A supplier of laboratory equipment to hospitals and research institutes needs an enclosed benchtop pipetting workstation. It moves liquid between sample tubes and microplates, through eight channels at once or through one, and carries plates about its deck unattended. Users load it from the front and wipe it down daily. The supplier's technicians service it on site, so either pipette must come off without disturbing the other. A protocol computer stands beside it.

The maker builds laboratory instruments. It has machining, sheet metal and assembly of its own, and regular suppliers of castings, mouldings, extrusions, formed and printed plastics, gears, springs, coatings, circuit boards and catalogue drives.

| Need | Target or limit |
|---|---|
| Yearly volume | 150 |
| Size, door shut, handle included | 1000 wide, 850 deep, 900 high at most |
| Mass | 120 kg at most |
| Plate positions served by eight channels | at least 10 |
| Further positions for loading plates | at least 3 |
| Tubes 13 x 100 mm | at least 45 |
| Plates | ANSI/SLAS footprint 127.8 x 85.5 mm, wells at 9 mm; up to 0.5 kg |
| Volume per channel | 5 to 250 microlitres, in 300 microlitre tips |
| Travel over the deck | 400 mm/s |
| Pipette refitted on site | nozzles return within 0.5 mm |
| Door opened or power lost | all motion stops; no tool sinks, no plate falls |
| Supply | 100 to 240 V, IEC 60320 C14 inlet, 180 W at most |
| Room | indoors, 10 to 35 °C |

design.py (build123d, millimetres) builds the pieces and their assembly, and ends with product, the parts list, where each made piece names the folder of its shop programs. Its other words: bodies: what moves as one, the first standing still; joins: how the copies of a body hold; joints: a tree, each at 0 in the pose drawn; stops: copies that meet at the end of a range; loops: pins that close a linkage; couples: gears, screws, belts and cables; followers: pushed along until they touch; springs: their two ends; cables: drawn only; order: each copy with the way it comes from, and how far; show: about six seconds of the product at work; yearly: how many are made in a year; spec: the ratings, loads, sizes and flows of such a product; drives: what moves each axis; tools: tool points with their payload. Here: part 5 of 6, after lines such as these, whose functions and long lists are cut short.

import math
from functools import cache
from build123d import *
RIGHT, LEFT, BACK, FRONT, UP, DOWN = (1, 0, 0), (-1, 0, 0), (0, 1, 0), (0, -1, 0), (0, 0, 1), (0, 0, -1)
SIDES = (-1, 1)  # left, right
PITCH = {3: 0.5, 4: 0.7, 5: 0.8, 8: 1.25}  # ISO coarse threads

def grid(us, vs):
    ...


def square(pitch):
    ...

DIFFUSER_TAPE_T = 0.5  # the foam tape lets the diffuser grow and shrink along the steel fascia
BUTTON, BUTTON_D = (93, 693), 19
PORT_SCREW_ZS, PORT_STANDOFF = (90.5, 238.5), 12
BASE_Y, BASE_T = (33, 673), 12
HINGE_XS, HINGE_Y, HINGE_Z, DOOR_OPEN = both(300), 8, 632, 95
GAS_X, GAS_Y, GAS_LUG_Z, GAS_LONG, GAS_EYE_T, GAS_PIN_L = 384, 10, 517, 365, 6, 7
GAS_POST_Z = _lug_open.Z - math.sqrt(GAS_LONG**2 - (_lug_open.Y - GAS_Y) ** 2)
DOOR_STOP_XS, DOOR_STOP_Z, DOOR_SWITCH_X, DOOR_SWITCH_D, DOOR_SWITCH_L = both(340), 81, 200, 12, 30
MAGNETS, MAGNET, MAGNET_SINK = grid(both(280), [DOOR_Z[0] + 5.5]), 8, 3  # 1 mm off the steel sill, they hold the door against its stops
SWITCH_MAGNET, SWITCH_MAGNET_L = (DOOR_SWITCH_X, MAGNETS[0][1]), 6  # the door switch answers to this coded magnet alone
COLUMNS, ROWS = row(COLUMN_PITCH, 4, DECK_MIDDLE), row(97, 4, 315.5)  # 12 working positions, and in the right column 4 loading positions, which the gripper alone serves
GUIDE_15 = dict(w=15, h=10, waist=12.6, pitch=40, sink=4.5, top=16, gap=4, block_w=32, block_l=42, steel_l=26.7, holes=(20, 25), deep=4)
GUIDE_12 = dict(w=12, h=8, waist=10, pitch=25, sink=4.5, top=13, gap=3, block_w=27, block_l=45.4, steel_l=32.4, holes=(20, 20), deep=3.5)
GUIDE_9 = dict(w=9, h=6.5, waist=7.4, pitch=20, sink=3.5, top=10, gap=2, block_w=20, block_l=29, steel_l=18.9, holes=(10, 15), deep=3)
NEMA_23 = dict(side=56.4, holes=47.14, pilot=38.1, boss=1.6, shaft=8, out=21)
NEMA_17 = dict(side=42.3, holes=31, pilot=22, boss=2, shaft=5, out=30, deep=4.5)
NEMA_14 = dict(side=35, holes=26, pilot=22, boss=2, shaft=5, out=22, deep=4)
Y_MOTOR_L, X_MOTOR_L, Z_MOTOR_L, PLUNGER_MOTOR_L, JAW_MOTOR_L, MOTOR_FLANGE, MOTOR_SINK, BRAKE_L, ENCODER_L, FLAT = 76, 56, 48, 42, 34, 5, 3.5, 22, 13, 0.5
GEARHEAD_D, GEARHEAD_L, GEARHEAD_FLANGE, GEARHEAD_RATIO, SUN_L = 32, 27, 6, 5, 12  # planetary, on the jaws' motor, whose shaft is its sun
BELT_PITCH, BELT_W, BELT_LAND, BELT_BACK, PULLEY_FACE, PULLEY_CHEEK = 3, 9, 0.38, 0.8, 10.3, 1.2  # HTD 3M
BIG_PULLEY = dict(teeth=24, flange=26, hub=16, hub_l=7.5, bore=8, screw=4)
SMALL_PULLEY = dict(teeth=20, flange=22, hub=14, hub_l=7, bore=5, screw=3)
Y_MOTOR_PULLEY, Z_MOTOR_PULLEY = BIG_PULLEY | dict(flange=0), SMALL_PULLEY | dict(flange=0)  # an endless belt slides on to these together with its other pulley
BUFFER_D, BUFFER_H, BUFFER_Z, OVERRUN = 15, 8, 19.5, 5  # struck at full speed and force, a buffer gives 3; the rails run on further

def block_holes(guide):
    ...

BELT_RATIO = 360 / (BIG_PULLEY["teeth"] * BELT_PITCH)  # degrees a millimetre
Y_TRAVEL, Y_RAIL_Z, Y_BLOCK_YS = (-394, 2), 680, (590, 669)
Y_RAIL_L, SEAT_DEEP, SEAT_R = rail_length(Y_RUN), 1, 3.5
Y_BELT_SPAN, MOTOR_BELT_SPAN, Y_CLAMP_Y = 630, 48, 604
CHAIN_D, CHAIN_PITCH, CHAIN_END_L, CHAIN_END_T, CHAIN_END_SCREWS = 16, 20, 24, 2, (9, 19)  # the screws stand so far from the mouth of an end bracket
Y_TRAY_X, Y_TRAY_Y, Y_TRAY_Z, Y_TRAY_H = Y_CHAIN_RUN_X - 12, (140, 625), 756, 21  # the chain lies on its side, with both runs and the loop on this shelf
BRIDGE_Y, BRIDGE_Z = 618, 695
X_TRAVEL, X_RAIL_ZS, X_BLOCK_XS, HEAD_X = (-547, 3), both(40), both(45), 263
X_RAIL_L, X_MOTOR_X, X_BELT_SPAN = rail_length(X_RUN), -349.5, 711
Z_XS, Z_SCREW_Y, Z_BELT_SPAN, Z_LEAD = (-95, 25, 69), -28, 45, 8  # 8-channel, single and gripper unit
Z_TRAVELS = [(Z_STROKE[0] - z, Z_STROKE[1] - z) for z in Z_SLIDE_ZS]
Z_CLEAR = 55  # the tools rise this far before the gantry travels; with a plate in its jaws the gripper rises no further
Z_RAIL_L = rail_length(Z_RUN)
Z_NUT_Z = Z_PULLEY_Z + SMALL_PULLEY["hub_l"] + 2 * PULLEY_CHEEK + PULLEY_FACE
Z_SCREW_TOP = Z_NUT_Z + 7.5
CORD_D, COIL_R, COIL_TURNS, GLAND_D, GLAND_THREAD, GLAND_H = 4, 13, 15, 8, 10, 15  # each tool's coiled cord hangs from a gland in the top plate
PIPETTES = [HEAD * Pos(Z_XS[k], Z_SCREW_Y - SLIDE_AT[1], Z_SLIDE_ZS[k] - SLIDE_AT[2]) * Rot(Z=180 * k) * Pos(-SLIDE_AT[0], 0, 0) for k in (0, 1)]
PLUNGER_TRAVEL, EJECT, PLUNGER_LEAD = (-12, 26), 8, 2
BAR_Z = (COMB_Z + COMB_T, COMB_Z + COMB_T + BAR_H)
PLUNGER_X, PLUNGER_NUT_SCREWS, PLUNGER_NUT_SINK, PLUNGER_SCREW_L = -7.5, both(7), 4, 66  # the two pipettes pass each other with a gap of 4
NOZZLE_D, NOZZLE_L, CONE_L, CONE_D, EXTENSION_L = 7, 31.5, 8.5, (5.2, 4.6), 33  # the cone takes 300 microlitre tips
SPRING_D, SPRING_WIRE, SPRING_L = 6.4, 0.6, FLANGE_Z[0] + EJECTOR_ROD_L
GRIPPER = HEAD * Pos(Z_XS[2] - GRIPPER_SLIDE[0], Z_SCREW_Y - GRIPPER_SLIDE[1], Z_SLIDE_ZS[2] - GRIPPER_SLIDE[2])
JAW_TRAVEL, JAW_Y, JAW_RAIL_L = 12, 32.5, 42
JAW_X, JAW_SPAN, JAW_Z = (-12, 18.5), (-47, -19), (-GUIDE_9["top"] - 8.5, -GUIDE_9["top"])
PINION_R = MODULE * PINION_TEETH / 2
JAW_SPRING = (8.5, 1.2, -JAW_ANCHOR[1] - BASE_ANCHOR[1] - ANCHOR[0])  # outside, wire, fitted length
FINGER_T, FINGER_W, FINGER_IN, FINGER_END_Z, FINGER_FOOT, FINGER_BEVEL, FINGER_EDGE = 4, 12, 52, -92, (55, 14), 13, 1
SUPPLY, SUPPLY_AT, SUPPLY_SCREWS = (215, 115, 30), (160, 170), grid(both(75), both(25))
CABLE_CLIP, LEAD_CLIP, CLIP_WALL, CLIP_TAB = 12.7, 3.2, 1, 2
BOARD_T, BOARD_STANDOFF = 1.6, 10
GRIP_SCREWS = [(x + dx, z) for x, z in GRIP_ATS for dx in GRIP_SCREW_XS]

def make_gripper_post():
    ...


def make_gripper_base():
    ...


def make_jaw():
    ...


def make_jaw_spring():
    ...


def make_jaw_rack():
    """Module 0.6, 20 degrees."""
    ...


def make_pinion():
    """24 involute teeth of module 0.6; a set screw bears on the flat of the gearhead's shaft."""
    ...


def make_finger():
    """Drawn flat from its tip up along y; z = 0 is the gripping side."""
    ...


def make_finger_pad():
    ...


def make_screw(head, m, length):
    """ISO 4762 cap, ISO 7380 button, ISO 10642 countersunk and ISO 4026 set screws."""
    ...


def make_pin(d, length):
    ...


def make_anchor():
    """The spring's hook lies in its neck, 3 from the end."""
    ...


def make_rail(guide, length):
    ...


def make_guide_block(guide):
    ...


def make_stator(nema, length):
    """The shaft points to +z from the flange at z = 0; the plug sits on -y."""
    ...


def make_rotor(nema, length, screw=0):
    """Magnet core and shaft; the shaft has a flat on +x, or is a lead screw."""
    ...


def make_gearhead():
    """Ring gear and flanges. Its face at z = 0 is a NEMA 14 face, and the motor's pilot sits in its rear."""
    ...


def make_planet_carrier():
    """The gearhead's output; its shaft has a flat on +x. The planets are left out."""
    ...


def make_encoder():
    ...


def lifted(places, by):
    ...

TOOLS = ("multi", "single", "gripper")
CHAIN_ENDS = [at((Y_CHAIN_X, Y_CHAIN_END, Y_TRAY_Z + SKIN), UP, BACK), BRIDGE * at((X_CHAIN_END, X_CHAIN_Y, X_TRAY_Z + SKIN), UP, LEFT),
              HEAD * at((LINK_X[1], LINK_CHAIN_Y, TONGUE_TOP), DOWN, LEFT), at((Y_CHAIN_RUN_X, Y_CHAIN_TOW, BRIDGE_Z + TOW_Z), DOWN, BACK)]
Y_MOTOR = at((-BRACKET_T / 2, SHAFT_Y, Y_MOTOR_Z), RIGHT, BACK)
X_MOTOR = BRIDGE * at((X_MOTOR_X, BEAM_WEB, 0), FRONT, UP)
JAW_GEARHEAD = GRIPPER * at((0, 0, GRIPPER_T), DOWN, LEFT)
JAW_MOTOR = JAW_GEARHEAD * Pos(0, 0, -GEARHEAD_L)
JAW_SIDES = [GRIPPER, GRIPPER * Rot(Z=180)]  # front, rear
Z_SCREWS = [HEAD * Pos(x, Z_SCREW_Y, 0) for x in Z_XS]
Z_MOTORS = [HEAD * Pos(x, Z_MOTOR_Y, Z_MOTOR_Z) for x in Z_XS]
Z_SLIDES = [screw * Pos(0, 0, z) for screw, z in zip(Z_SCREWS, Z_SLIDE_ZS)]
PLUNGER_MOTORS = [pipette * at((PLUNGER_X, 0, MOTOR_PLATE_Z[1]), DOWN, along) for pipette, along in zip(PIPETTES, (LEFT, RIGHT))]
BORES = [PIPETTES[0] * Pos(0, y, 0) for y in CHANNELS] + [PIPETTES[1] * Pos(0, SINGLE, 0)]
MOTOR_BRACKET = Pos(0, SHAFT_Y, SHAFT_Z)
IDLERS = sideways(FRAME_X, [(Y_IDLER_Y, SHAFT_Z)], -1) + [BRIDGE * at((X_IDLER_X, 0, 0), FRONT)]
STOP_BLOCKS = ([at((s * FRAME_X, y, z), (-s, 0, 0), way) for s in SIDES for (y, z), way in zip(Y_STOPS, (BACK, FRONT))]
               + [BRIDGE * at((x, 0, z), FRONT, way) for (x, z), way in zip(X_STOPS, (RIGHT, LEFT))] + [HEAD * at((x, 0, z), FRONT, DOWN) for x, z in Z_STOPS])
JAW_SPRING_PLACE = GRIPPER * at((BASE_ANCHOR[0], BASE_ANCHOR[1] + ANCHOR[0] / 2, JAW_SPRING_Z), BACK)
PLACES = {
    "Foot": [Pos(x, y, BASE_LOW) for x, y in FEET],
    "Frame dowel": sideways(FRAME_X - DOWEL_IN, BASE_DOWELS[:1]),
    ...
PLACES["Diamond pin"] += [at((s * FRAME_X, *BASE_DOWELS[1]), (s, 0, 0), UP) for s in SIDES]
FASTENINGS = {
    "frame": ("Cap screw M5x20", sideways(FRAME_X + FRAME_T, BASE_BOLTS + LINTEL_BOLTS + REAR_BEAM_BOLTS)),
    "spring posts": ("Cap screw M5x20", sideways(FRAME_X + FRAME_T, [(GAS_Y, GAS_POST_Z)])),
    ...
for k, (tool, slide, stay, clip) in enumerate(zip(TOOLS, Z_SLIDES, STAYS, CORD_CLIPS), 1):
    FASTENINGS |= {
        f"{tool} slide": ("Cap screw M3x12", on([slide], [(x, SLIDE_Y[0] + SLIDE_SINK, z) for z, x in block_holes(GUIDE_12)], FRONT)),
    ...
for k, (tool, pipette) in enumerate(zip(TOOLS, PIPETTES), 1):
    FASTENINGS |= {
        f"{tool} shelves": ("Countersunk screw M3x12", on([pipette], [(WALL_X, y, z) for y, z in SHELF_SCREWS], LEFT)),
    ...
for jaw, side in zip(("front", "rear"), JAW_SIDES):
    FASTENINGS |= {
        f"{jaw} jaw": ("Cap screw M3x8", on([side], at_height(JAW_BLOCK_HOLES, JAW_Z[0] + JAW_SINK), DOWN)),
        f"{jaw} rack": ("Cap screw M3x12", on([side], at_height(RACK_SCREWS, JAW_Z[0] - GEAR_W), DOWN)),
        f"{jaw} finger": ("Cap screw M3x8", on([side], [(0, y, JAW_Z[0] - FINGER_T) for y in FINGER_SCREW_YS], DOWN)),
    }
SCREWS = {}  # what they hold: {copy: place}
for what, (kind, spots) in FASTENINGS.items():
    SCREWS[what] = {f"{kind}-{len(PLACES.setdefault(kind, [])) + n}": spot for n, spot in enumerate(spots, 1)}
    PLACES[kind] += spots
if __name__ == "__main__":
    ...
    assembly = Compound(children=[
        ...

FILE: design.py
        GRIPPER * make_gripper_post(),  # Gripper post-1
        GRIPPER * make_gripper_base(),  # Gripper base-1
        JAW_MOTOR * make_stator(NEMA_14, JAW_MOTOR_L),  # Jaw stator-1
        JAW_MOTOR * Rot(Z=180) * make_rotor(NEMA_14 | dict(out=SUN_L), JAW_MOTOR_L),  # Jaw rotor-1
        JAW_GEARHEAD * make_gearhead(),  # Jaw gearhead-1
        JAW_GEARHEAD * Rot(Z=180) * make_planet_carrier(),  # Planet carrier-1
        JAW_MOTOR * Pos(0, 0, -JAW_MOTOR_L) * make_encoder(),  # Jaw encoder-1

        GRIPPER * make_pinion(),  # Pinion-1
        *[place * make_rail(GUIDE_9, JAW_RAIL_L) for place in PLACES["Jaw rail"]],  # Jaw rail
        *[place * make_guide_block(GUIDE_9) for place in PLACES["Jaw block"]],  # Jaw block
        *[place * make_pin(3, 12) for place in PLACES["Jaw stop pin"]],  # Jaw stop pin
        *[place * make_jaw() for place in JAW_SIDES],  # Jaw
        *[place * make_jaw_rack() for place in lifted(JAW_SIDES, JAW_Z[0])],  # Jaw rack
        *[place * make_anchor() for place in PLACES["Spring anchor"]],  # Spring anchor
        JAW_SPRING_PLACE * make_jaw_spring(),  # Jaw spring-1
        *[place * make_finger() for place in PLACES["Finger"]],  # Finger
        *[place * Pos(0, FINGER_FOOT[1] / 2, 0) * make_finger_pad() for place in PLACES["Finger"]],  # Finger pad
        *[place * make_screw("Cap", 3, 8) for place in PLACES["Cap screw M3x8"]],  # Cap screw M3x8
        *[place * make_screw("Cap", 3, 12) for place in PLACES["Cap screw M3x12"]],  # Cap screw M3x12
        *[place * make_screw("Cap", 3, 16) for place in PLACES["Cap screw M3x16"]],  # Cap screw M3x16
        *[place * make_screw("Cap", 4, 12) for place in PLACES["Cap screw M4x12"]],  # Cap screw M4x12
        *[place * make_screw("Cap", 4, 16) for place in PLACES["Cap screw M4x16"]],  # Cap screw M4x16
        *[place * make_screw("Cap", 4, 20) for place in PLACES["Cap screw M4x20"]],  # Cap screw M4x20
        *[place * make_screw("Cap", 4, 35) for place in PLACES["Cap screw M4x35"]],  # Cap screw M4x35
        *[place * make_screw("Cap", 5, 12) for place in PLACES["Cap screw M5x12"]],  # Cap screw M5x12
        *[place * make_screw("Cap", 5, 20) for place in PLACES["Cap screw M5x20"]],  # Cap screw M5x20
        *[place * make_screw("Cap", 5, 30) for place in PLACES["Cap screw M5x30"]],  # Cap screw M5x30
        *[place * make_screw("Button", 3, 6) for place in PLACES["Button screw M3x6"]],  # Button screw M3x6
        *[place * make_screw("Button", 3, 8) for place in PLACES["Button screw M3x8"]],  # Button screw M3x8
        *[place * make_screw("Button", 4, 6) for place in PLACES["Button screw M4x6"]],  # Button screw M4x6
        *[place * make_screw("Button", 4, 8) for place in PLACES["Button screw M4x8"]],  # Button screw M4x8
        *[place * make_screw("Button", 4, 35) for place in PLACES["Button screw M4x35"]],  # Button screw M4x35
        *[place * make_screw("Countersunk", 3, 8) for place in PLACES["Countersunk screw M3x8"]],  # Countersunk screw M3x8
        *[place * make_screw("Countersunk", 3, 12) for place in PLACES["Countersunk screw M3x12"]],  # Countersunk screw M3x12
        *[place * make_screw("Countersunk", 4, 12) for place in PLACES["Countersunk screw M4x12"]],  # Countersunk screw M4x12
        *[place * make_screw("Countersunk", 4, 16) for place in PLACES["Countersunk screw M4x16"]],  # Countersunk screw M4x16
        *[place * make_screw("Set", 3, 3) for place in PLACES["Set screw M3x3"]],  # Set screw M3x3
        *[place * make_screw("Set", 4, 4) for place in PLACES["Set screw M4x4"]],  # Set screw M4x4
    ])


# ================================================================ pieces
def made(material, finish, *names, **more):
    return {name: {"folder": name.lower().replace(" ", "_"), "material": material, "finish": finish, **more} for name in names}


def bought(name, material, finish, grams, *threads, **more):
    return {"bought": name, "material": material, "finish": finish, "grams": grams, **({"threads": list(threads)} if threads else {}), **more}


def thread(male, d, start, end, pitch=None):
    return {"male": male, "d": d, "pitch": pitch or PITCH[d], "from": list(start), "to": list(end)}


def tapped_holes(points, d, top, low):
    return [thread(False, d, (x, y, top), (x, y, low)) for x, y in points]


def stud(d, top, low, pitch=None):
    return thread(True, d, (0, 0, top), (0, 0, low), pitch)


def guide_set(axis, guide, length, rail_grams, block_grams):
    name = f"profile rail MGN{guide['w']} x {length:g} with its blocks"
    return {f"{axis} rail": bought(name, "steel", "steel", round(rail_grams * length)),
            f"{axis} block": bought(name, "steel", "steel", block_grams, *tapped_holes(block_holes(guide), 3, guide["top"], guide["top"] - guide["deep"]))}


def motor_set(axis, name, nema, stator_grams, rotor_grams, **extras):
    holes = [] if nema is NEMA_23 else tapped_holes(square(nema["holes"]), 3, 0, -nema["deep"])
    return {f"{axis} stator": bought(name, "steel", "black paint", stator_grams, *holes), f"{axis} rotor": bought(name, "steel", "steel", rotor_grams),
            **{f"{axis} {part}": bought(name, *data) for part, data in extras.items()}}


def pulley_set(pulley, grams):
    screw = thread(False, pulley["screw"], (pulley["hub"] / 2, 0, pulley["hub_l"] / 2), (pulley["bore"] / 2, 0, pulley["hub_l"] / 2))
    return bought(f"timing pulley HTD 3M, {pulley['teeth']} teeth, bore {pulley['bore']}{'' if pulley['flange'] else ', without flanges'}", "aluminium", "aluminium", grams, screw)


def belt_of(pulley, span, form):
    """An open belt's ends meet in its clamp; it is drawn as a closed loop."""
    length = pulley["teeth"] * BELT_PITCH + 2 * span
    return bought(f"timing belt HTD 3M, {BELT_W} wide, {form}, {length:g} long", "rubber", "black rubber", round(length / 55), flexible=True)


def standoff(length):
    return bought(f"hexagon standoff M3 x {length}, male and female", "brass", "nickel", 2, stud(3, 0, -6), *tapped_holes([(0, 0)], 3, length, length - 7))


PLATE_ALLOY, BAR_ALLOY, SHEET_ALLOY, SHEET_STEEL = "aluminium 6061-T6", "aluminium 6063-T6", "aluminium 5052-H32", "steel DC01"
WHITE, DARK, BLACK, GREY, BRIGHT, ANODISED = "#eceeef paint", "#3b3c3e paint", "#151516 paint", "#a9aaab paint", "aluminium", "black anodised"
ENCODER = ("PA6", "black plastic", 16)
STANDARDS = {"Cap": "ISO4762", "Button": "ISO7380", "Countersunk": "ISO10642", "Set": "ISO4026"}
GAS_SPRING, IDLER, Z_SCREW_SET = "gas spring 6/15, stroke 150, 70 N, with eyes", "idler pulley HTD 3M, 24 teeth, on two ball bearings", f"lead screw Tr8 x {Z_LEAD}, ends machined, with polymer nut"
PLUNGER_MOTOR = "stepper motor NEMA 14 x 42, 0.25 N m, 1.2 A, with lead screw 6 x 2 and anti-backlash nut"
GEARED_MOTOR = f"stepper motor NEMA 14 x 34, 0.18 N m, 0.8 A, with planetary gearhead {GEARHEAD_RATIO}:1 and encoder"

PIECES = {
    **made(PLATE_ALLOY, BRIGHT, "Lintel", "Rear beam", "Shaft bracket", "Motor bracket", "End plate", "Back plate", "Top plate", "Z slide", "Foot block", "Spring post",
           "Left wall", "Right wall", "Nozzle flange", "Seal plate", "Motor plate", "Piston bar", "Ejector block", "Ejector plate", "Ejector sleeve", "Gripper post", "Gripper base",
           "Jaw", "Handle", "Deck rail", "Stop block"),
    **made(PLATE_ALLOY, "#2a2a2c paint", "Left frame", "Right frame"),
    **made(PLATE_ALLOY, ANODISED, "Base plate", "Deck plate", "Nest", "Hinge arm", "Hinge fork", "Spring lug", "Backing bar"),
    **made(BAR_ALLOY, ANODISED, "Carrier"),
    **made(BAR_ALLOY, BRIGHT, "Bridge beam"),
    **made(BAR_ALLOY, DARK, "Door frame"),
    **made(SHEET_STEEL, DARK, "Fascia", "Rear cover", "Rear hatch"),
    **made(SHEET_STEEL, BLACK, "Roof", "Sill"),
    **made(SHEET_STEEL, "zinc steel", "X tray", "Y tray", "Chain link", "Bearing cap"),
    **made(SHEET_ALLOY, GREY, "Head cover", "Liner"),
    **made(SHEET_ALLOY, BRIGHT, "Electrics plate", "Terminal guard"),
    **made(SHEET_ALLOY, ANODISED, "Port plate", "Finger", "Pane clip"),
    **made("ABS V0", WHITE, "Left panel", "Right panel"),
    **made("ABS V0", "white plastic", "Panel boss"),
    **made("acrylic", "#303030 clear", "Side window", "Door pane"),
    **made("acrylic", "#1464f0 plastic", "Diffuser"),
    **made("acetal (POM)", "black plastic", "Tube rack"),
    **made("PA12", "black plastic", "Belt clamp"),
    **made("rubber NBR", "black rubber", "Finger pad", "Stop ring"),
    **made("stainless steel 304", "stainless steel", "Piston comb", "Ejector spring", "Beam shim", "Piston spring", "Jaw spring"),
    **made("stainless spring steel 301", "stainless steel", "Nest spring", flexible=True),
    **made("mild steel S235", "zinc steel", "Idler slider"),
    **made("stainless steel 303", "stainless steel", "Piston", "Cylinder", "Nozzle", "Nozzle extension"),
    **made("hardened shaft steel", "steel", "Cross shaft"),
    **made("brass C360", "brass", "Pinion", "Jaw rack"),
    **made("FR4", "green", "Controller board", "Head board", "Light board"),
    **made("mild steel S235", DARK, "Fascia boss"),
    **made(SHEET_STEEL, "zinc steel", "Chain arm"),
    **made(SHEET_ALLOY, BRIGHT, "Cord stay"),
    **made(PLATE_ALLOY, BRIGHT, "Gripper slide"),
    "Foot": bought("tapered rubber machine foot 48 x 41, stud M8", "rubber", "black rubber", 80, stud(8, BASE_T - 1, 0)),
    "Insert": {"bought": "INSERT M4x8"},
    "Port standoff": standoff(PORT_STANDOFF),
    "Board standoff": standoff(BOARD_STANDOFF),
    "Mains inlet": bought("IEC C14 inlet 250 V 10 A with switch and fuse T 3.15 A", "PA6", "black plastic", 29),
    "USB socket": bought("USB B panel socket, D size", "zinc", "nickel", 25),
    "Network socket": bought("RJ45 panel socket, D size", "zinc", "nickel", 25),
    "Power button": bought("latching push button 19 mm, 24 V 3 A", "stainless steel", "stainless steel", 24, stud(BUTTON_D, 0, -22, 1)),
    "Button nut": bought("panel nut M19 x 1", "brass", "nickel", 3, thread(False, BUTTON_D, (0, 0, 0), (0, 0, 3), 1)),
    "Door switch": bought("coded magnetic safety switch M12, two contacts 24 V 0.25 A", "PBT-GF30", "black plastic", 7, stud(DOOR_SWITCH_D, 0, -DOOR_SWITCH_L, 1)),
    "Switch nut": bought("panel nut M12 x 1", "brass", "nickel", 2, thread(False, DOOR_SWITCH_D, (0, 0, 0), (0, 0, 3), 1)),
    "Switch magnet": bought(f"coded actuator magnet {MAGNET} x {SWITCH_MAGNET_L}", "steel", "nickel", 2.3),
    "Diffuser tape": bought(f"double-sided acrylic foam tape 6 x {DIFFUSER_TAPE_T}", "foam", "black rubber", 2),
    "Pane tape": bought("double-sided acrylic foam tape 3 x 1", "foam", "black rubber", 5),
    "Hatch grip": bought("recessed grip 102 x 36", "ABS", "black plastic", 16),
    "Fan": bought("axial fan 120 x 25, 24 V 2 W, 90 m3/h", "PBT-GF30", "black plastic", 140),
    "Fan filter": bought("finger guard 120 x 120 with dust mesh", "ABS", "black plastic", 18),
    "Fan nut": bought("serrated flange nut M4", "steel", "zinc steel", 1.3, *tapped_holes([(0, 0)], 4, 0, 4.6)),
    "Door stop": {"bought": "FOOT 10x6"},
    "Power supply": bought("enclosed power supply 100-240 V AC to 24 V 8.8 A 200 W", "aluminium", "aluminium", 660, *tapped_holes(SUPPLY_SCREWS, 4, 0, 5)),
    "Stepper driver": bought("closed-loop stepper driver 24 V 4.2 A, with brake output 0.5 A", "aluminium", "black paint", 280),
    "Earth tag": bought("ring terminal M4 for 1.5 mm2", "copper", "tin", 1),
    "Earth nut": bought("serrated flange nut M4", "steel", "zinc steel", 1.3, *tapped_holes([(0, 0)], 4, 0, 4.6)),
    "Hatch stud": {"bought": "STUD M4x10"}, "Small clinch nut": {"bought": "CLINCH M3"}, "Big clinch nut": {"bought": "CLINCH M4"},
    "Cable clip": bought(f"nylon P-clip {CABLE_CLIP}", "PA6", "black plastic", 0.6),
    "Lead clip": bought(f"nylon P-clip {LEAD_CLIP}", "PA6", "black plastic", 0.3),
    "Cord clip": bought(f"nylon P-clip {CORD_D}", "PA6", "black plastic", 0.3),
    "Cord gland": bought("cable gland M8 x 1.25, long thread, for cords of 3 to 5", "brass", "nickel", 9, stud(GLAND_D, 0, -GLAND_THREAD)),
    "Door magnet": {"bought": f"MAGNET {MAGNET}x{MAGNET}"},
    "Hinge bush": bought("polymer plain bush 6 x 8 x 10", "acetal (POM)", "grey plastic", 0.3),
    "Hinge pin": bought("shoulder screw 6 x 20, M5", "steel", "blackened steel", 8, stud(5, 0, -9.5)),
    "Gas spring pin": bought("shoulder screw 6 x 7, thread M5 x 6", "steel", "blackened steel", 5, stud(5, 0, -6)),
    "Gas spring tube": bought(GAS_SPRING, "steel", "black paint", 90),
    "Gas spring rod": bought(GAS_SPRING, "steel", "blackened steel", 47),
    "Thumb screw": bought("knurled thumb screw DIN 464 M4 x 25", "stainless steel", "stainless steel", 10, stud(4, 0, -25)),
    "Rack dowel": {"bought": "ISO2338 6x16"}, "Key dowel": {"bought": "ISO2338 8x16"},
    "Frame dowel": {"bought": "ISO2338 6x20"}, "Beam dowel": {"bought": "ISO2338 4x24"}, "Jack pin": {"bought": "ISO2338 6x16"},
    "Round pin": bought("locating pin, round tapered head 6 g6, shank 4 m6", "stainless steel", "stainless steel", 1.9),
    "Diamond pin": bought("locating pin, diamond tapered head 6 g6, shank 4 m6", "stainless steel", "stainless steel", 1.5),
    "Tube": bought("sample tube 13 x 100", "PP", "#d4d6d8 plastic", 3, prop=True),
    "Tip rack": bought("rack for 96 pipette tips, ANSI/SLAS", "PP", "black plastic", 110, prop=True),
    "Deep-well plate": bought("deep-well plate 96 x 2 ml, ANSI/SLAS", "PP", "#3a3a3a plastic", 110, prop=True),
    "Tip": bought("pipette tip 300 microlitres", "PP", "#d4d6d8 plastic", 0.5, prop=True),
    **guide_set("Y", GUIDE_15, Y_RAIL_L, 1.06, 59),
    **guide_set("X", GUIDE_15, X_RAIL_L, 1.06, 59),
    **guide_set("Z", GUIDE_12, Z_RAIL_L, 0.65, 54),
    **guide_set("Jaw", GUIDE_9, JAW_RAIL_L, 0.38, 16),
    "Buffer": bought(f"rubber buffer {BUFFER_D} x {BUFFER_H}, 85 Shore A, stud M4", "rubber", "black rubber", 4, stud(4, 0, -10)),
    "Home sensor": bought("inductive proximity sensor 8 x 8 x 23, 24 V, NPN open collector", "PBT-GF30", "black plastic", 3),
    "Shaft bearing outer": {"bought": "BEARING 608"}, "Shaft bearing inner": {"bought": "BEARING 608"},
    "Z bearing outer": {"bought": "BEARING 625"}, "Z bearing inner": {"bought": "BEARING 625"},
    "Shaft spacer": bought("spacer ring 8 x 12 x 3", "steel", "steel", 1.4),
    "Z spacer": bought("spacer ring 5 x 8 x 4", "steel", "steel", 0.9),
    "Big pulley": pulley_set(BIG_PULLEY, 14), "Y motor pulley": pulley_set(Y_MOTOR_PULLEY, 13),
    "Small pulley": pulley_set(SMALL_PULLEY, 10.5), "Z motor pulley": pulley_set(Z_MOTOR_PULLEY, 9.5),
    "Idler core": bought(IDLER, "steel", "steel", 5),
    "Idler wheel": bought(IDLER, "aluminium", "aluminium", 12),
    "Idler washer": bought("large washer ISO 7093 M5, 15 x 1", "steel", "zinc steel", 1.2),
    "Motor belt": belt_of(BIG_PULLEY, MOTOR_BELT_SPAN, "endless"),
    "Y belt": belt_of(BIG_PULLEY, Y_BELT_SPAN, "open"),
    "X belt": belt_of(BIG_PULLEY, X_BELT_SPAN, "open"),
    "Z belt": belt_of(SMALL_PULLEY, Z_BELT_SPAN, "endless"),
    **motor_set("Y", "stepper motor NEMA 23 x 76, 1.9 N m, 2.8 A, shaft 8 with a full flat, with 24 V power-off brake 2 N m and encoder", NEMA_23, 780, 300,
                encoder=ENCODER, brake=("steel", "blackened steel", 400)),
    **motor_set("X", "stepper motor NEMA 23 x 56, 1.2 N m, 2.8 A, shaft 8 with a full flat, with 24 V power-off brake 1 N m and encoder", NEMA_23, 500, 200,
                encoder=ENCODER, brake=("steel", "blackened steel", 400)),
    **motor_set("Z", "stepper motor NEMA 17 x 48, 0.5 N m, 1.4 A, shaft 5 x 30, with 24 V power-off brake and encoder", NEMA_17, 280, 90,
                encoder=ENCODER, brake=("steel", "blackened steel", 150)),
    **motor_set("Jaw", GEARED_MOTOR, NEMA_14, 135, 45, encoder=ENCODER),
    "Jaw gearhead": bought(GEARED_MOTOR, "steel", "steel", 110, *tapped_holes(square(NEMA_14["holes"]), 3, 0, -NEMA_14["deep"])),
    "Planet carrier": bought(GEARED_MOTOR, "steel", "steel", 45),
    **motor_set("Plunger", PLUNGER_MOTOR, NEMA_14, 160, 70),
    "Plunger nut": bought(PLUNGER_MOTOR, "brass", "brass", 12, *tapped_holes(grid([0], PLUNGER_NUT_SCREWS), 3, 0, 4.5)),
    "Z screw": bought(Z_SCREW_SET, "stainless steel", "stainless steel", 110, stud(5, Z_SCREW_TOP, Z_NUT_Z - 2)),
    "Z nut": bought(Z_SCREW_SET, "acetal (POM)", "black plastic", 2),
    "Z lock nut": {"bought": "ISO7040 M5"}, "Motor washer": {"bought": "ISO7089 M3"},
    "Chain end": bought("energy chain end bracket 16 x 16, with strain relief", "PA6", "black plastic", 3),
    "Junction box": bought("junction box 72 x 34 x 26 with terminal strip", "ABS", "grey plastic", 45),
    "Tool dowel": {"bought": "ISO2338 3x12"}, "Jaw stop pin": {"bought": "ISO2338 3x12"}, "Push pin": {"bought": "ISO2338 4x50"},
    "Spring anchor": bought("grooved pin with neck DIN 1469, 3 x 16", "stainless steel", "stainless steel", 0.8),
    "Plunger rod": bought("ground shaft 6 h6 x 80", "stainless steel", "stainless steel", 17.6),
    "Plunger bush": bought("polymer plain bush 6 x 10 x 16", "acetal (POM)", "grey plastic", 1.1),  # pressed into H7, its bore is 6.02 to 6.07
    "Stop sleeve": bought("nylon spacer sleeve 6.2 x 10 x 9", "PA6", "white plastic", 0.5),
    "Ejector rod": bought("shoulder screw 4 x 40, M3", "stainless steel", "stainless steel", 5, stud(3, 0, -7)),
    "Piston seal": {"bought": "ORING 4x1", "material": "rubber FKM"},
    **{kind: {"bought": f"{STANDARDS[kind.split()[0]]} {kind.split()[-1]}"} for kind, _ in FASTENINGS.values()},
}


# ================================================================ what moves as one
def copies(name, *numbers):
    return [f"{name}-{n}" for n in numbers or range(1, len(PLACES[name]) + 1)]


def one(*names, n=1):
    return [f"{name}-{n}" for name in names]


def share(name, k, count):
    """The copies that belong to unit k, where each unit has count of them."""
    return copies(name, *range((k - 1) * count + 1, k * count + 1))


def screws(*what):
    return [name for label in what for name in SCREWS[label]]


def xyz(place):
    return [round(v, 3) + 0 for v in (place.position if isinstance(place, Location) else place)]


CHANNEL_NUMBERS = (range(1, 9), [9])
WALLS, EJECTORS = ("Left wall-1", "Right wall-1"), ("Ejector block-1", "Ejector plate-1")
SLIDES = ("Z slide-1", "Z slide-2", "Gripper slide-1")
MOUNT_PINS = [one("Round pin", "Diamond pin", n=len(COLUMNS) + k) for k in (1, 2)]
FRAME_PINS = [list(pair) for pair in zip(copies("Frame dowel"), copies("Diamond pin")[-len(SIDES):])]  # left, right
BODIES = {
    "frame": ["Base plate-1"],
    "door": one("Door frame", "Door pane", "Pane tape", "Handle", "Backing bar", "Switch magnet") + copies("Hinge arm", 1, 2) + copies("Hinge bush") + copies("Spring lug")
    + copies("Gas spring pin", 1, 3) + copies("Door magnet") + copies("Pane clip") + screws("handle", "pane clips", "door fittings"),
    "y shaft": ["Cross shaft-1"] + copies("Shaft bearing inner", 1, 2, 3) + copies("Shaft spacer") + copies("Big pulley", 1, 2, 3) + screws("shaft pulleys"),
    "y rotor": ["Y rotor-1", "Y motor pulley-1"] + screws("Y motor pulley"),
    "bridge": one("Bridge beam", "X stator", "X brake", "X encoder", "X belt", "X tray", "Junction box", "Chain arm") + copies("End plate") + copies("Y block") + copies("X rail") + copies("Belt clamp", 1, 2)
    + copies("Stop block", 5, 6) + copies("Buffer", 5, 6) + copies("Beam shim") + copies("Beam dowel") + ["Home sensor-2"] + copies("Chain end", 2, 4) + copies("Small clinch nut", 3, 4, 7, 8)
    + one("Idler core", "Idler washer", "Idler slider", "Jack pin", n=3)
    + screws("end plates", "Y blocks", "Y clamps", "X rail-1", "X rail-2", "X sensor", "X tray", "X chain", "junction box", "chain arm", "bridge chain", "X motor", "X idlers", "X jacks", "stop 5", "stop 6"),
    "x rotor": ["X rotor-1", "Big pulley-4"] + screws("X motor pulley"),
    "x idler": ["Idler wheel-3"],
    "head": one("Back plate", "Top plate", "Head cover", "Chain link", "Head board") + copies("X block") + ["Belt clamp-3", "Chain end-3"] + copies("Board standoff", 7, 8, 9, 10)
    + copies("Small clinch nut", 5, 6) + copies("Cord gland") + copies("Motor washer") + copies("Stop block", 7, 8, 9) + copies("Buffer", 7, 8, 9) + copies("Home sensor", 3, 4, 5) + copies("Z bearing outer", *range(1, 10))
    + [copy for k in (1, 2, 3) for copy in one("Z rail", "Foot block", "Stop ring", "Bearing cap", "Z belt", "Z stator", "Z brake", "Z encoder", n=k) + screws(f"Z rail-{k}", f"stop {k + 6}")]
    + screws("X blocks", "X clamp", "foot blocks", "Z sensors", "top plate", "Z motors", "bearing caps", "head board", "chain link", "head chain", "head cover"),
    "pinion": one("Planet carrier", "Pinion") + screws("pinion"),
    "jaw rotor": ["Jaw rotor-1"],
    **{f"tip {n}": [f"Tip-{n}"] for n in CHANNEL_NUMBERS[0]},
}
for k, side in enumerate(("left", "right"), 1):
    BODIES |= {f"{side} idler": [f"Idler wheel-{k}"], f"{side} gas tube": [f"Gas spring tube-{k}"], f"{side} gas rod": [f"Gas spring rod-{k}"]}
for k, tool in enumerate(TOOLS, 1):
    BODIES |= {tool: [SLIDES[k - 1]] + one("Z block", "Z nut", "Cord stay", "Cord clip", n=k) + screws(*[f"{tool} {what}" for what in ("slide", "mount", "nut", "stay", "cord")]),
               f"{tool} z screw": one("Z screw", "Z spacer", "Small pulley", "Z lock nut", n=k) + share("Z bearing inner", k, 3) + screws(f"{tool} screw pulley"),
               f"{tool} z rotor": one("Z rotor", "Z motor pulley", n=k) + screws(f"{tool} motor pulley")}
for k, (tool, numbers) in enumerate(zip(TOOLS, CHANNEL_NUMBERS), 1):
    BODIES[tool] += ([WALLS[k - 1], f"Home sensor-{5 + k}"] + one("Nozzle flange", "Seal plate", "Motor plate", "Plunger stator", n=k)
                     + [copy for n in numbers for copy in one("Cylinder", "Piston seal", "Nozzle", n=n)] + share("Plunger rod", k, 2)
                     + share("Ejector spring", k, 2) + MOUNT_PINS[k - 1] + screws(f"{tool} shelves", f"{tool} motor", f"{tool} sensor"))
    BODIES |= {f"{tool} plunger": one("Piston bar", "Piston comb", "Plunger nut", n=k) + copies("Piston", *numbers) + share("Plunger bush", k, 2) + share("Push pin", k, 2)
               + copies("Piston spring", *numbers) + share("Stop sleeve", k, 2) + screws(f"{tool} comb", f"{tool} target", f"{tool} plunger nut"),
               f"{tool} plunger rotor": [f"Plunger rotor-{k}"], f"{tool} ejector": [EJECTORS[k - 1]] + share("Ejector rod", k, 2)}
BODIES["single"] += ["Nozzle extension-1"]
BODIES["single ejector"] += ["Ejector sleeve-1"]
BODIES["gripper"] += (one("Gripper post", "Gripper base", "Jaw gearhead", "Jaw stator", "Jaw encoder", "Spring anchor", "Jaw spring") + copies("Jaw rail") + copies("Jaw stop pin") + ["Home sensor-8"]
                      + copies("Tool dowel") + screws("gripper post", "jaw motor", "Jaw rail-1", "Jaw rail-2", "jaw sensor"))
for k, jaw in enumerate(("front", "rear"), 1):
    BODIES[f"{jaw} jaw"] = one("Jaw block", "Jaw", "Jaw rack", "Finger", "Finger pad", n=k) + screws(f"{jaw} jaw", f"{jaw} rack", f"{jaw} finger")
BODIES["rear jaw"] += ["Spring anchor-2"]


def joined(how, firsts, seconds):
    """The first list is shared out evenly among the second."""
    return [[first, seconds[k * len(seconds) // len(firsts)], how] for k, first in enumerate(firsts)]


PANELS, DECK_PINS = one("Left panel", "Right panel"), [copy for name in ("Rack dowel", "Key dowel", "Round pin", "Diamond pin") for copy in copies(name)[:len(COLUMNS)]]
CHAIN_NUTS = copies("Small clinch nut")[:len(CHAIN_ENDS) * len(CHAIN_END_SCREWS)]
COVER_NUTS, GRIP_NUTS = copies("Small clinch nut")[len(CHAIN_NUTS):-len(GRIP_SCREWS)], copies("Small clinch nut")[-len(GRIP_SCREWS):]
JOINS = [
    *joined("glue", copies("Side window"), PANELS), *joined("glue", copies("Panel boss"), PANELS), ["Diffuser tape-1", "Fascia-1", "glue"], ["Diffuser-1", "Diffuser tape-1", "glue"],
    *joined("glue", one("Pane tape", "Switch magnet"), ["Door frame-1"]), ["Door pane-1", "Pane tape-1", "glue"], *joined("glue", copies("Stop ring", 1, 2, 3), copies("Foot block", 1, 2, 3)),
    *joined("glue", copies("Door stop"), ["Sill-1"]), *joined("glue", copies("Door magnet"), ["Door frame-1"]), *joined("glue", copies("Finger pad", 1, 2), copies("Finger")),
    *joined("press", copies("Insert"), copies("Panel boss")),  # knurled, and melted in
    *joined("weld", copies("Fascia boss"), ["Fascia-1"]),  # stud-welded in a jig, which leaves the face unmarked
    *joined("press", CHAIN_NUTS, one("Y tray", "X tray", "Chain link", "Chain arm")), *joined("press", COVER_NUTS, ["Rear cover-1"]),
    *joined("press", copies("Big clinch nut"), ["Electrics plate-1"]), *joined("press", ["Hatch stud-1"] + GRIP_NUTS, ["Rear hatch-1"]),
    *joined("press", copies("Hinge bush"), copies("Hinge arm", 1, 2)), *joined("press", DECK_PINS, ["Deck plate-1"]), *joined("press", FRAME_PINS[0] + FRAME_PINS[1], ["Base plate-1"]),
    *joined("press", copies("Beam dowel"), ["Bridge beam-1"]), *joined("press", copies("Jack pin"), one("Left frame", "Right frame", "Bridge beam")),
    *joined("rests", copies("Tube rack"), ["Deck plate-1"]), *joined("rests", copies("Tube"), copies("Tube rack")),
    ["Tip rack-1", "Nest-1", "rests"], ["Deep-well plate-1", "Nest-9", "rests"], *joined("rests", copies("Stop sleeve"), copies("Piston bar", 1, 2)),
    *joined("press", copies("Shaft bearing outer", 1, 2, 3), copies("Shaft bracket", 1, 2) + ["Motor bracket-1"]),
    *joined("press", copies("Z bearing outer", 1, 4, 7), copies("Foot block", 1, 2, 3)), *joined("press", copies("Z bearing outer", 2, 3, 5, 6, 8, 9), ["Top plate-1"]),
    # The inner rings are a push fit on h6 journals; pulleys and lock nuts hold them, and the lowest of each screw floats
    *joined("press", copies("Shaft bearing inner", 1, 2, 3), ["Cross shaft-1"]), *joined("press", copies("Z bearing inner", *range(1, 10)), copies("Z screw", 1, 2, 3)),
    *joined("press", copies("Nozzle", *CHANNEL_NUMBERS[0]), copies("Cylinder", *CHANNEL_NUMBERS[0])), ["Nozzle extension-1", "Cylinder-9", "press"], ["Nozzle-9", "Nozzle extension-1", "press"],
    *joined("press", copies("Plunger bush"), copies("Piston bar", 1, 2)), *joined("press", copies("Push pin"), copies("Piston bar", 1, 2)),
    *joined("press", copies("Plunger rod"), copies("Motor plate", 1, 2)), *joined("press", MOUNT_PINS[0] + MOUNT_PINS[1] + copies("Tool dowel"), SLIDES),
    ["Ejector sleeve-1", "Ejector plate-1", "press"], *joined("press", copies("Jaw stop pin"), ["Gripper base-1"]), *joined("press", copies("Spring anchor"), ["Gripper base-1", "Jaw-2"]),
]


# ================================================================ axes
def joint(name, kind, carrier, body, place, axis, travel=None, **more):
    return {"name": name, "type": kind, "on": carrier, "moves": body, "at": xyz(place), "axis": list(axis), **({"range": list(travel)} if travel else {}), **more}


def wheel(body, carrier, place, axis):
    return joint(body, "hinge", carrier, body, place, axis)


def stops(name, travel, low, high):
    return [{"joint": name, "at": end, "between": list(pair)} for end, pair in zip(travel, (low, high))]


def belted(follower, driver, between, belt, **more):
    return {"follows": follower, "drive": driver, "between": between, "belt": belt, **more}


def drive(name, motor, k, rated, peak, speed, brake=False):
    return {"joint": name, "by": [f"{motor} stator-{k}", f"{motor} rotor-{k}"], "rated": rated, "peak": peak, "speed": speed, "brake": brake}


TIPS_OFF = {"after": {f"tip {n}": CONE_L for n in CHANNEL_NUMBERS[0]}}  # the end of the plunger's stroke pushes them off
JOINTS = [
    joint("y", "slide", "frame", "bridge", (0, BRIDGE_Y, Y_RAIL_Z), BACK, Y_TRAVEL),
    joint("x", "slide", "bridge", "head", (HEAD_X, BRIDGE_Y, BRIDGE_Z), RIGHT, X_TRAVEL, after={f"{tool} z": Z_CLEAR for tool in TOOLS}),
    wheel("y shaft", "frame", MOTOR_BRACKET, RIGHT), wheel("y rotor", "frame", Y_MOTOR, RIGHT), wheel("x rotor", "bridge", X_MOTOR, FRONT), wheel("x idler", "bridge", IDLERS[2], FRONT),
    # The gas springs lift the door from 5 degrees on and hold it open; shut, its weight and the magnets hold it
    joint("door", "hinge", "frame", "door", (0, HINGE_Y, HINGE_Z), LEFT, (0, DOOR_OPEN), holds_by=["Gas spring tube-1", "Gas spring rod-1"]),
]
STOPS = (stops("y", Y_TRAVEL, ("End plate-1", "Buffer-1"), ("End plate-1", "Buffer-2")) + stops("x", X_TRAVEL, ("Back plate-1", "Buffer-5"), ("Back plate-1", "Buffer-6"))
         + stops("door", (0, DOOR_OPEN), ("Door frame-1", "Door stop-1"), ("Gas spring rod-1", "Gas spring tube-1")))
COUPLES = [
    belted("y shaft", "y", ["Big pulley-1", "Belt clamp-1"], "Y belt-1", ratio=BELT_RATIO), belted("y rotor", "y shaft", ["Y motor pulley-1", "Big pulley-3"], "Motor belt-1"),
    belted("x rotor", "x", ["Big pulley-4", "Belt clamp-3"], "X belt-1", ratio=BELT_RATIO), belted("x idler", "x rotor", ["Idler wheel-3", "Big pulley-4"], "X belt-1"),
]
# Peak is the motor's holding torque through its gearing. The jaws' force is that of both fingers: 0.18 N m x 5 x 0.9 on the 7.2 pinion, and 0.7 of that in microsteps.
# Spring and friction take 48 N of it at full opening. To draw a plate from its nest or seat it (6.5 N with 0.5 kg), the motor adds to the spring, up to 22 N a finger.
# A Z motor turns 750 rpm at full speed, with 20 V of back-EMF; it seats tips at a creep.
DRIVES = [drive("y", "Y", 1, 80, 165, 400, brake=True), drive("x", "X", 1, 50, 105, 400, brake=True), drive("jaws", "Jaw", 1, 78, 112, 15)]
LOOPS, FOLLOWERS = [], []
SPRINGS = [{"copy": "Jaw spring-1", "from": ["gripper", xyz(JAW_SPRING_PLACE)], "to": ["rear jaw", xyz(JAW_SPRING_PLACE * Pos(0, 0, JAW_SPRING[2]))]}]
for k, (side, s) in enumerate(zip(("left", "right"), SIDES), 1):
    JOINTS += [wheel(f"{side} idler", "frame", IDLERS[k - 1], RIGHT), joint(f"{side} gas tube", "hinge", "door", f"{side} gas tube", (s * GAS_X, GAS_Y, GAS_LUG_Z), RIGHT),
               joint(f"{side} gas rod", "slide", f"{side} gas tube", f"{side} gas rod", (s * GAS_X, GAS_Y, GAS_POST_Z), DOWN)]
    LOOPS += [{"between": [f"{side} gas rod", "frame"], "at": xyz((s * GAS_X, GAS_Y, GAS_POST_Z)), "axis": list(RIGHT)}]
    COUPLES += [belted(f"{side} idler", "y shaft", [f"Idler wheel-{k}", f"Big pulley-{k}"], f"Y belt-{k}")]
for k, (tool, travel) in enumerate(zip(TOOLS, Z_TRAVELS), 1):  # the strokes reach below the nests' floors; the controller stops each at the labware under it
    JOINTS += [joint(f"{tool} z", "slide", "head", tool, Z_SLIDES[k - 1], UP, travel), wheel(f"{tool} z screw", "head", Z_SCREWS[k - 1], UP), wheel(f"{tool} z rotor", "head", Z_MOTORS[k - 1], UP)]
    STOPS += stops(f"{tool} z", travel, (SLIDES[k - 1], f"Stop ring-{k}"), ((*WALLS, "Gripper post-1")[k - 1], f"Buffer-{k + 6}"))
    COUPLES += [{"follows": f"{tool} z screw", "drive": f"{tool} z", "ratio": -360 / Z_LEAD, "between": one("Z screw", "Z nut", n=k), "unit": True},
                belted(f"{tool} z rotor", f"{tool} z screw", one("Z motor pulley", "Small pulley", n=k), f"Z belt-{k}")]
    DRIVES += [drive(f"{tool} z", "Z", k, 150, 240, 100, brake=True)]
for k, (tool, pipette) in enumerate(zip(TOOLS, PIPETTES), 1):
    plunger, ejector = f"{tool} plunger", f"{tool} ejector"
    JOINTS += [joint(plunger, "slide", tool, plunger, pipette * Pos(PLUNGER_X, 0, BAR_Z[1]), UP, PLUNGER_TRAVEL, **(TIPS_OFF if k == 1 else {})),
               wheel(f"{plunger} rotor", tool, PLUNGER_MOTORS[k - 1], UP),
               joint(ejector, "slide", tool, ejector, pipette, UP, (-EJECT, 0))]
    STOPS += stops(plunger, PLUNGER_TRAVEL, one("Piston comb", "Seal plate", n=k), (f"Stop sleeve-{2 * k}", f"Motor plate-{k}"))
    COUPLES += [{"follows": f"{plunger} rotor", "drive": plunger, "ratio": -360 / PLUNGER_LEAD, "between": one("Plunger rotor", "Plunger nut", n=k), "unit": True}]
    FOLLOWERS += [{"joint": ejector, "between": one("Ejector rod", "Push pin", n=2 * k), "toward": 1}]
    SPRINGS += [{"copy": name, "from": [tool, xyz(place)], "to": [ejector, xyz(place * Pos(0, 0, SPRING_L))]}
                for name, place in zip(share("Ejector spring", k, 2), PLACES["Ejector spring"][2 * k - 2:])]
    DRIVES += [drive(plunger, "Plunger", k, 130, 275, 20)]
JOINTS += [joint("jaws", "slide", "gripper", "front jaw", PLACES["Jaw block"][0], BACK, (0, JAW_TRAVEL)), wheel("pinion", "gripper", GRIPPER, UP), wheel("jaw rotor", "gripper", JAW_MOTOR, UP),
           joint("rear jaw", "slide", "gripper", "rear jaw", PLACES["Jaw block"][1], FRONT, (0, JAW_TRAVEL))]
for n, bore in zip(CHANNEL_NUMBERS[0], BORES):
    JOINTS += [joint(f"tip {n}", "slide", "multi", f"tip {n}", bore * Pos(0, 0, -NOZZLE_L), DOWN, (0, CONE_L), comes_out=True, holds_by=one("Tip", "Nozzle", n=n))]
STOPS += stops("rear jaw", (0, JAW_TRAVEL), ("Jaw block-2", "Jaw stop pin-2"), ("Jaw block-2", "Jaw stop pin-1"))
COUPLES += [{"follows": "pinion", "drive": "jaws", "ratio": math.degrees(1 / PINION_R), "between": ["Pinion-1", "Jaw rack-1"]},
            {"follows": "jaw rotor", "drive": "pinion", "ratio": GEARHEAD_RATIO, "between": one("Jaw rotor", "Planet carrier"), "unit": True},
            {"follows": "rear jaw", "drive": "pinion", "ratio": math.radians(PINION_R), "between": ["Jaw rack-2", "Pinion-1"]}]


# ================================================================ order of assembly
def put(names, way=None, travel=0, **more):
    """One step; names that begin with @ are groups."""
    return [{"put": [names] if isinstance(names, str) else names, **({"from": list(way), "travel": travel} if way else {}), **more}]


def in_turn(names, way, travel):
    return [step for name in names for step in put(name, way, travel)]


def axial(spots, travel, **more):
    """Each copy comes in along its own z axis."""
    ways = {}
    for name, place in spots.items():
        ways.setdefault(tuple(xyz(Plane(place).z_dir)), []).append(name)
    return [step for way, names in ways.items() for step in put(names, way, travel, **more)]


def fit(name, travel, *numbers):
    return axial({f"{name}-{n}": PLACES[name][n - 1] for n in numbers or range(1, len(PLACES[name]) + 1)}, travel)


def fasten(*what):
    return [step for label in what for step in axial(SCREWS[label], int(FASTENINGS[label][0].split("x")[-1]) + 6)]


def reach_in(names, *moves, **more):
    """The moves lead from its place out of the cabinet."""
    return put(names, path=[xyz(move) for move in moves], **more)

def off_the_frame(place):
    """A panel screw's first moves out of the cabinet; the top ones duck under the Y chain's shelf."""
    way = Plane(place).z_dir
    return [way * 40, (0, 0, -10), way * 20] if place.position.Z > Y_TRAY_Z else [way * 60]


def fit_rail(axis, k, guide, count, shift):
    """The blocks are pushed along to reach the screws under them."""
    rail, blocks = f"{axis} rail-{k}", share(f"{axis} block", k, count)
    seats = [place.position for place in PLACES[f"{axis} block"][(k - 1) * count:k * count]]
    covered = {name: place for name, place in SCREWS[rail].items() if any((place.position - p).length < guide["block_l"] / 2 + 4 for p in seats)}
    free = {name: place for name, place in SCREWS[rail].items() if name not in covered}
    return put([rail] + blocks, xyz(Plane(PLACES[f"{axis} rail"][k - 1]).z_dir), 20) + axial(free, 18) + axial(covered, 18, aside={name: list(shift) for name in blocks})


def group(name, *steps):
    return [{"group": name, "steps": [step for some in steps for step in some]}]


def fit_stops(*numbers):
    return [step for n in numbers for step in group(f"stop {n}", put(f"Stop block-{n}"), fit("Buffer", 15, n)) + axial({f"@stop {n}": STOP_BLOCKS[n - 1]}, 30) + fasten(f"stop {n}")]


def fit_idlers(axis, *numbers):
    """Each belt is drawn tight by its jack screw before the idler's screw is tightened."""
    wheels = [step for n in numbers for step in put(one("Idler core", "Idler wheel", n=n), xyz(Plane(IDLERS[n - 1]).z_dir), 20)]
    return fit("Jack pin", 20, *numbers) + fit("Idler slider", 15, *numbers) + fit("Idler washer", 10, *numbers) + wheels + fasten(f"{axis} idlers", f"{axis} jacks")


def wound(names):
    return put(names, in_place="wound")


def rings(kind, *numbers):
    return [f"{kind} bearing {ring}-{n}" for n in numbers for ring in ("outer", "inner")]


def fit_stay(k):
    tool = TOOLS[k - 1]
    return group(f"{tool} stay", put(f"Cord stay-{k}"), fit("Cord clip", 10, k), fasten(f"{tool} cord")) + put(f"@{tool} stay", FRONT, 15) + fasten(f"{tool} stay")


def pipette_steps(k):
    tool, numbers, inward = TOOLS[k - 1], CHANNEL_NUMBERS[k - 1], (LEFT, RIGHT)[k - 1]
    cylinders = put(copies("Cylinder", *numbers), UP, 10)
    nozzles = put(copies("Nozzle", *numbers), DOWN, 20) if k == 1 else in_turn(["Nozzle extension-1", "Nozzle-9"], DOWN, 20)
    ejector = put(EJECTORS[k - 1], DOWN, 80) + (put("Ejector sleeve-1", DOWN, 80) if k == 2 else [])
    return (group(f"{tool} bar", put(f"Piston bar-{k}"), put(share("Plunger bush", k, 2), DOWN, 20), put(share("Push pin", k, 2), DOWN, 20),
                  put(copies("Piston spring", *numbers), DOWN, 15), put(copies("Piston", *numbers), DOWN, 10),
                  put(f"Piston comb-{k}", [-v for v in inward], 15), fasten(f"{tool} comb", f"{tool} target"), put(share("Stop sleeve", k, 2), UP, 12))
            + group(f"{tool} drive", put(f"Motor plate-{k}"), put(one("Plunger stator", "Plunger rotor", "Plunger nut", n=k), UP, 80), fasten(f"{tool} motor"),
                    put(share("Plunger rod", k, 2), DOWN, 12), put(f"@{tool} bar", DOWN, 45), fasten(f"{tool} plunger nut"))
            + group(f"{tool} wall", put(WALLS[k - 1]), fit("Home sensor", 12, 5 + k), fasten(f"{tool} sensor"))
            + group(tool, put(f"Nozzle flange-{k}"), cylinders, nozzles, put(copies("Piston seal", *numbers), UP, 5), ejector, put(share("Ejector spring", k, 2), UP, 10),
                    put(share("Ejector rod", k, 2), UP, 55), put(f"Seal plate-{k}", UP, 10), put(f"@{tool} drive", UP, 45), put(f"@{tool} wall", inward, 15), fasten(f"{tool} shelves"),
                    fit_stay(k)))


DOOR_HELD_OPEN = {name: [0, -700, 0] for name in BODIES["door"] + copies("Gas spring tube") + copies("Gas spring rod")}
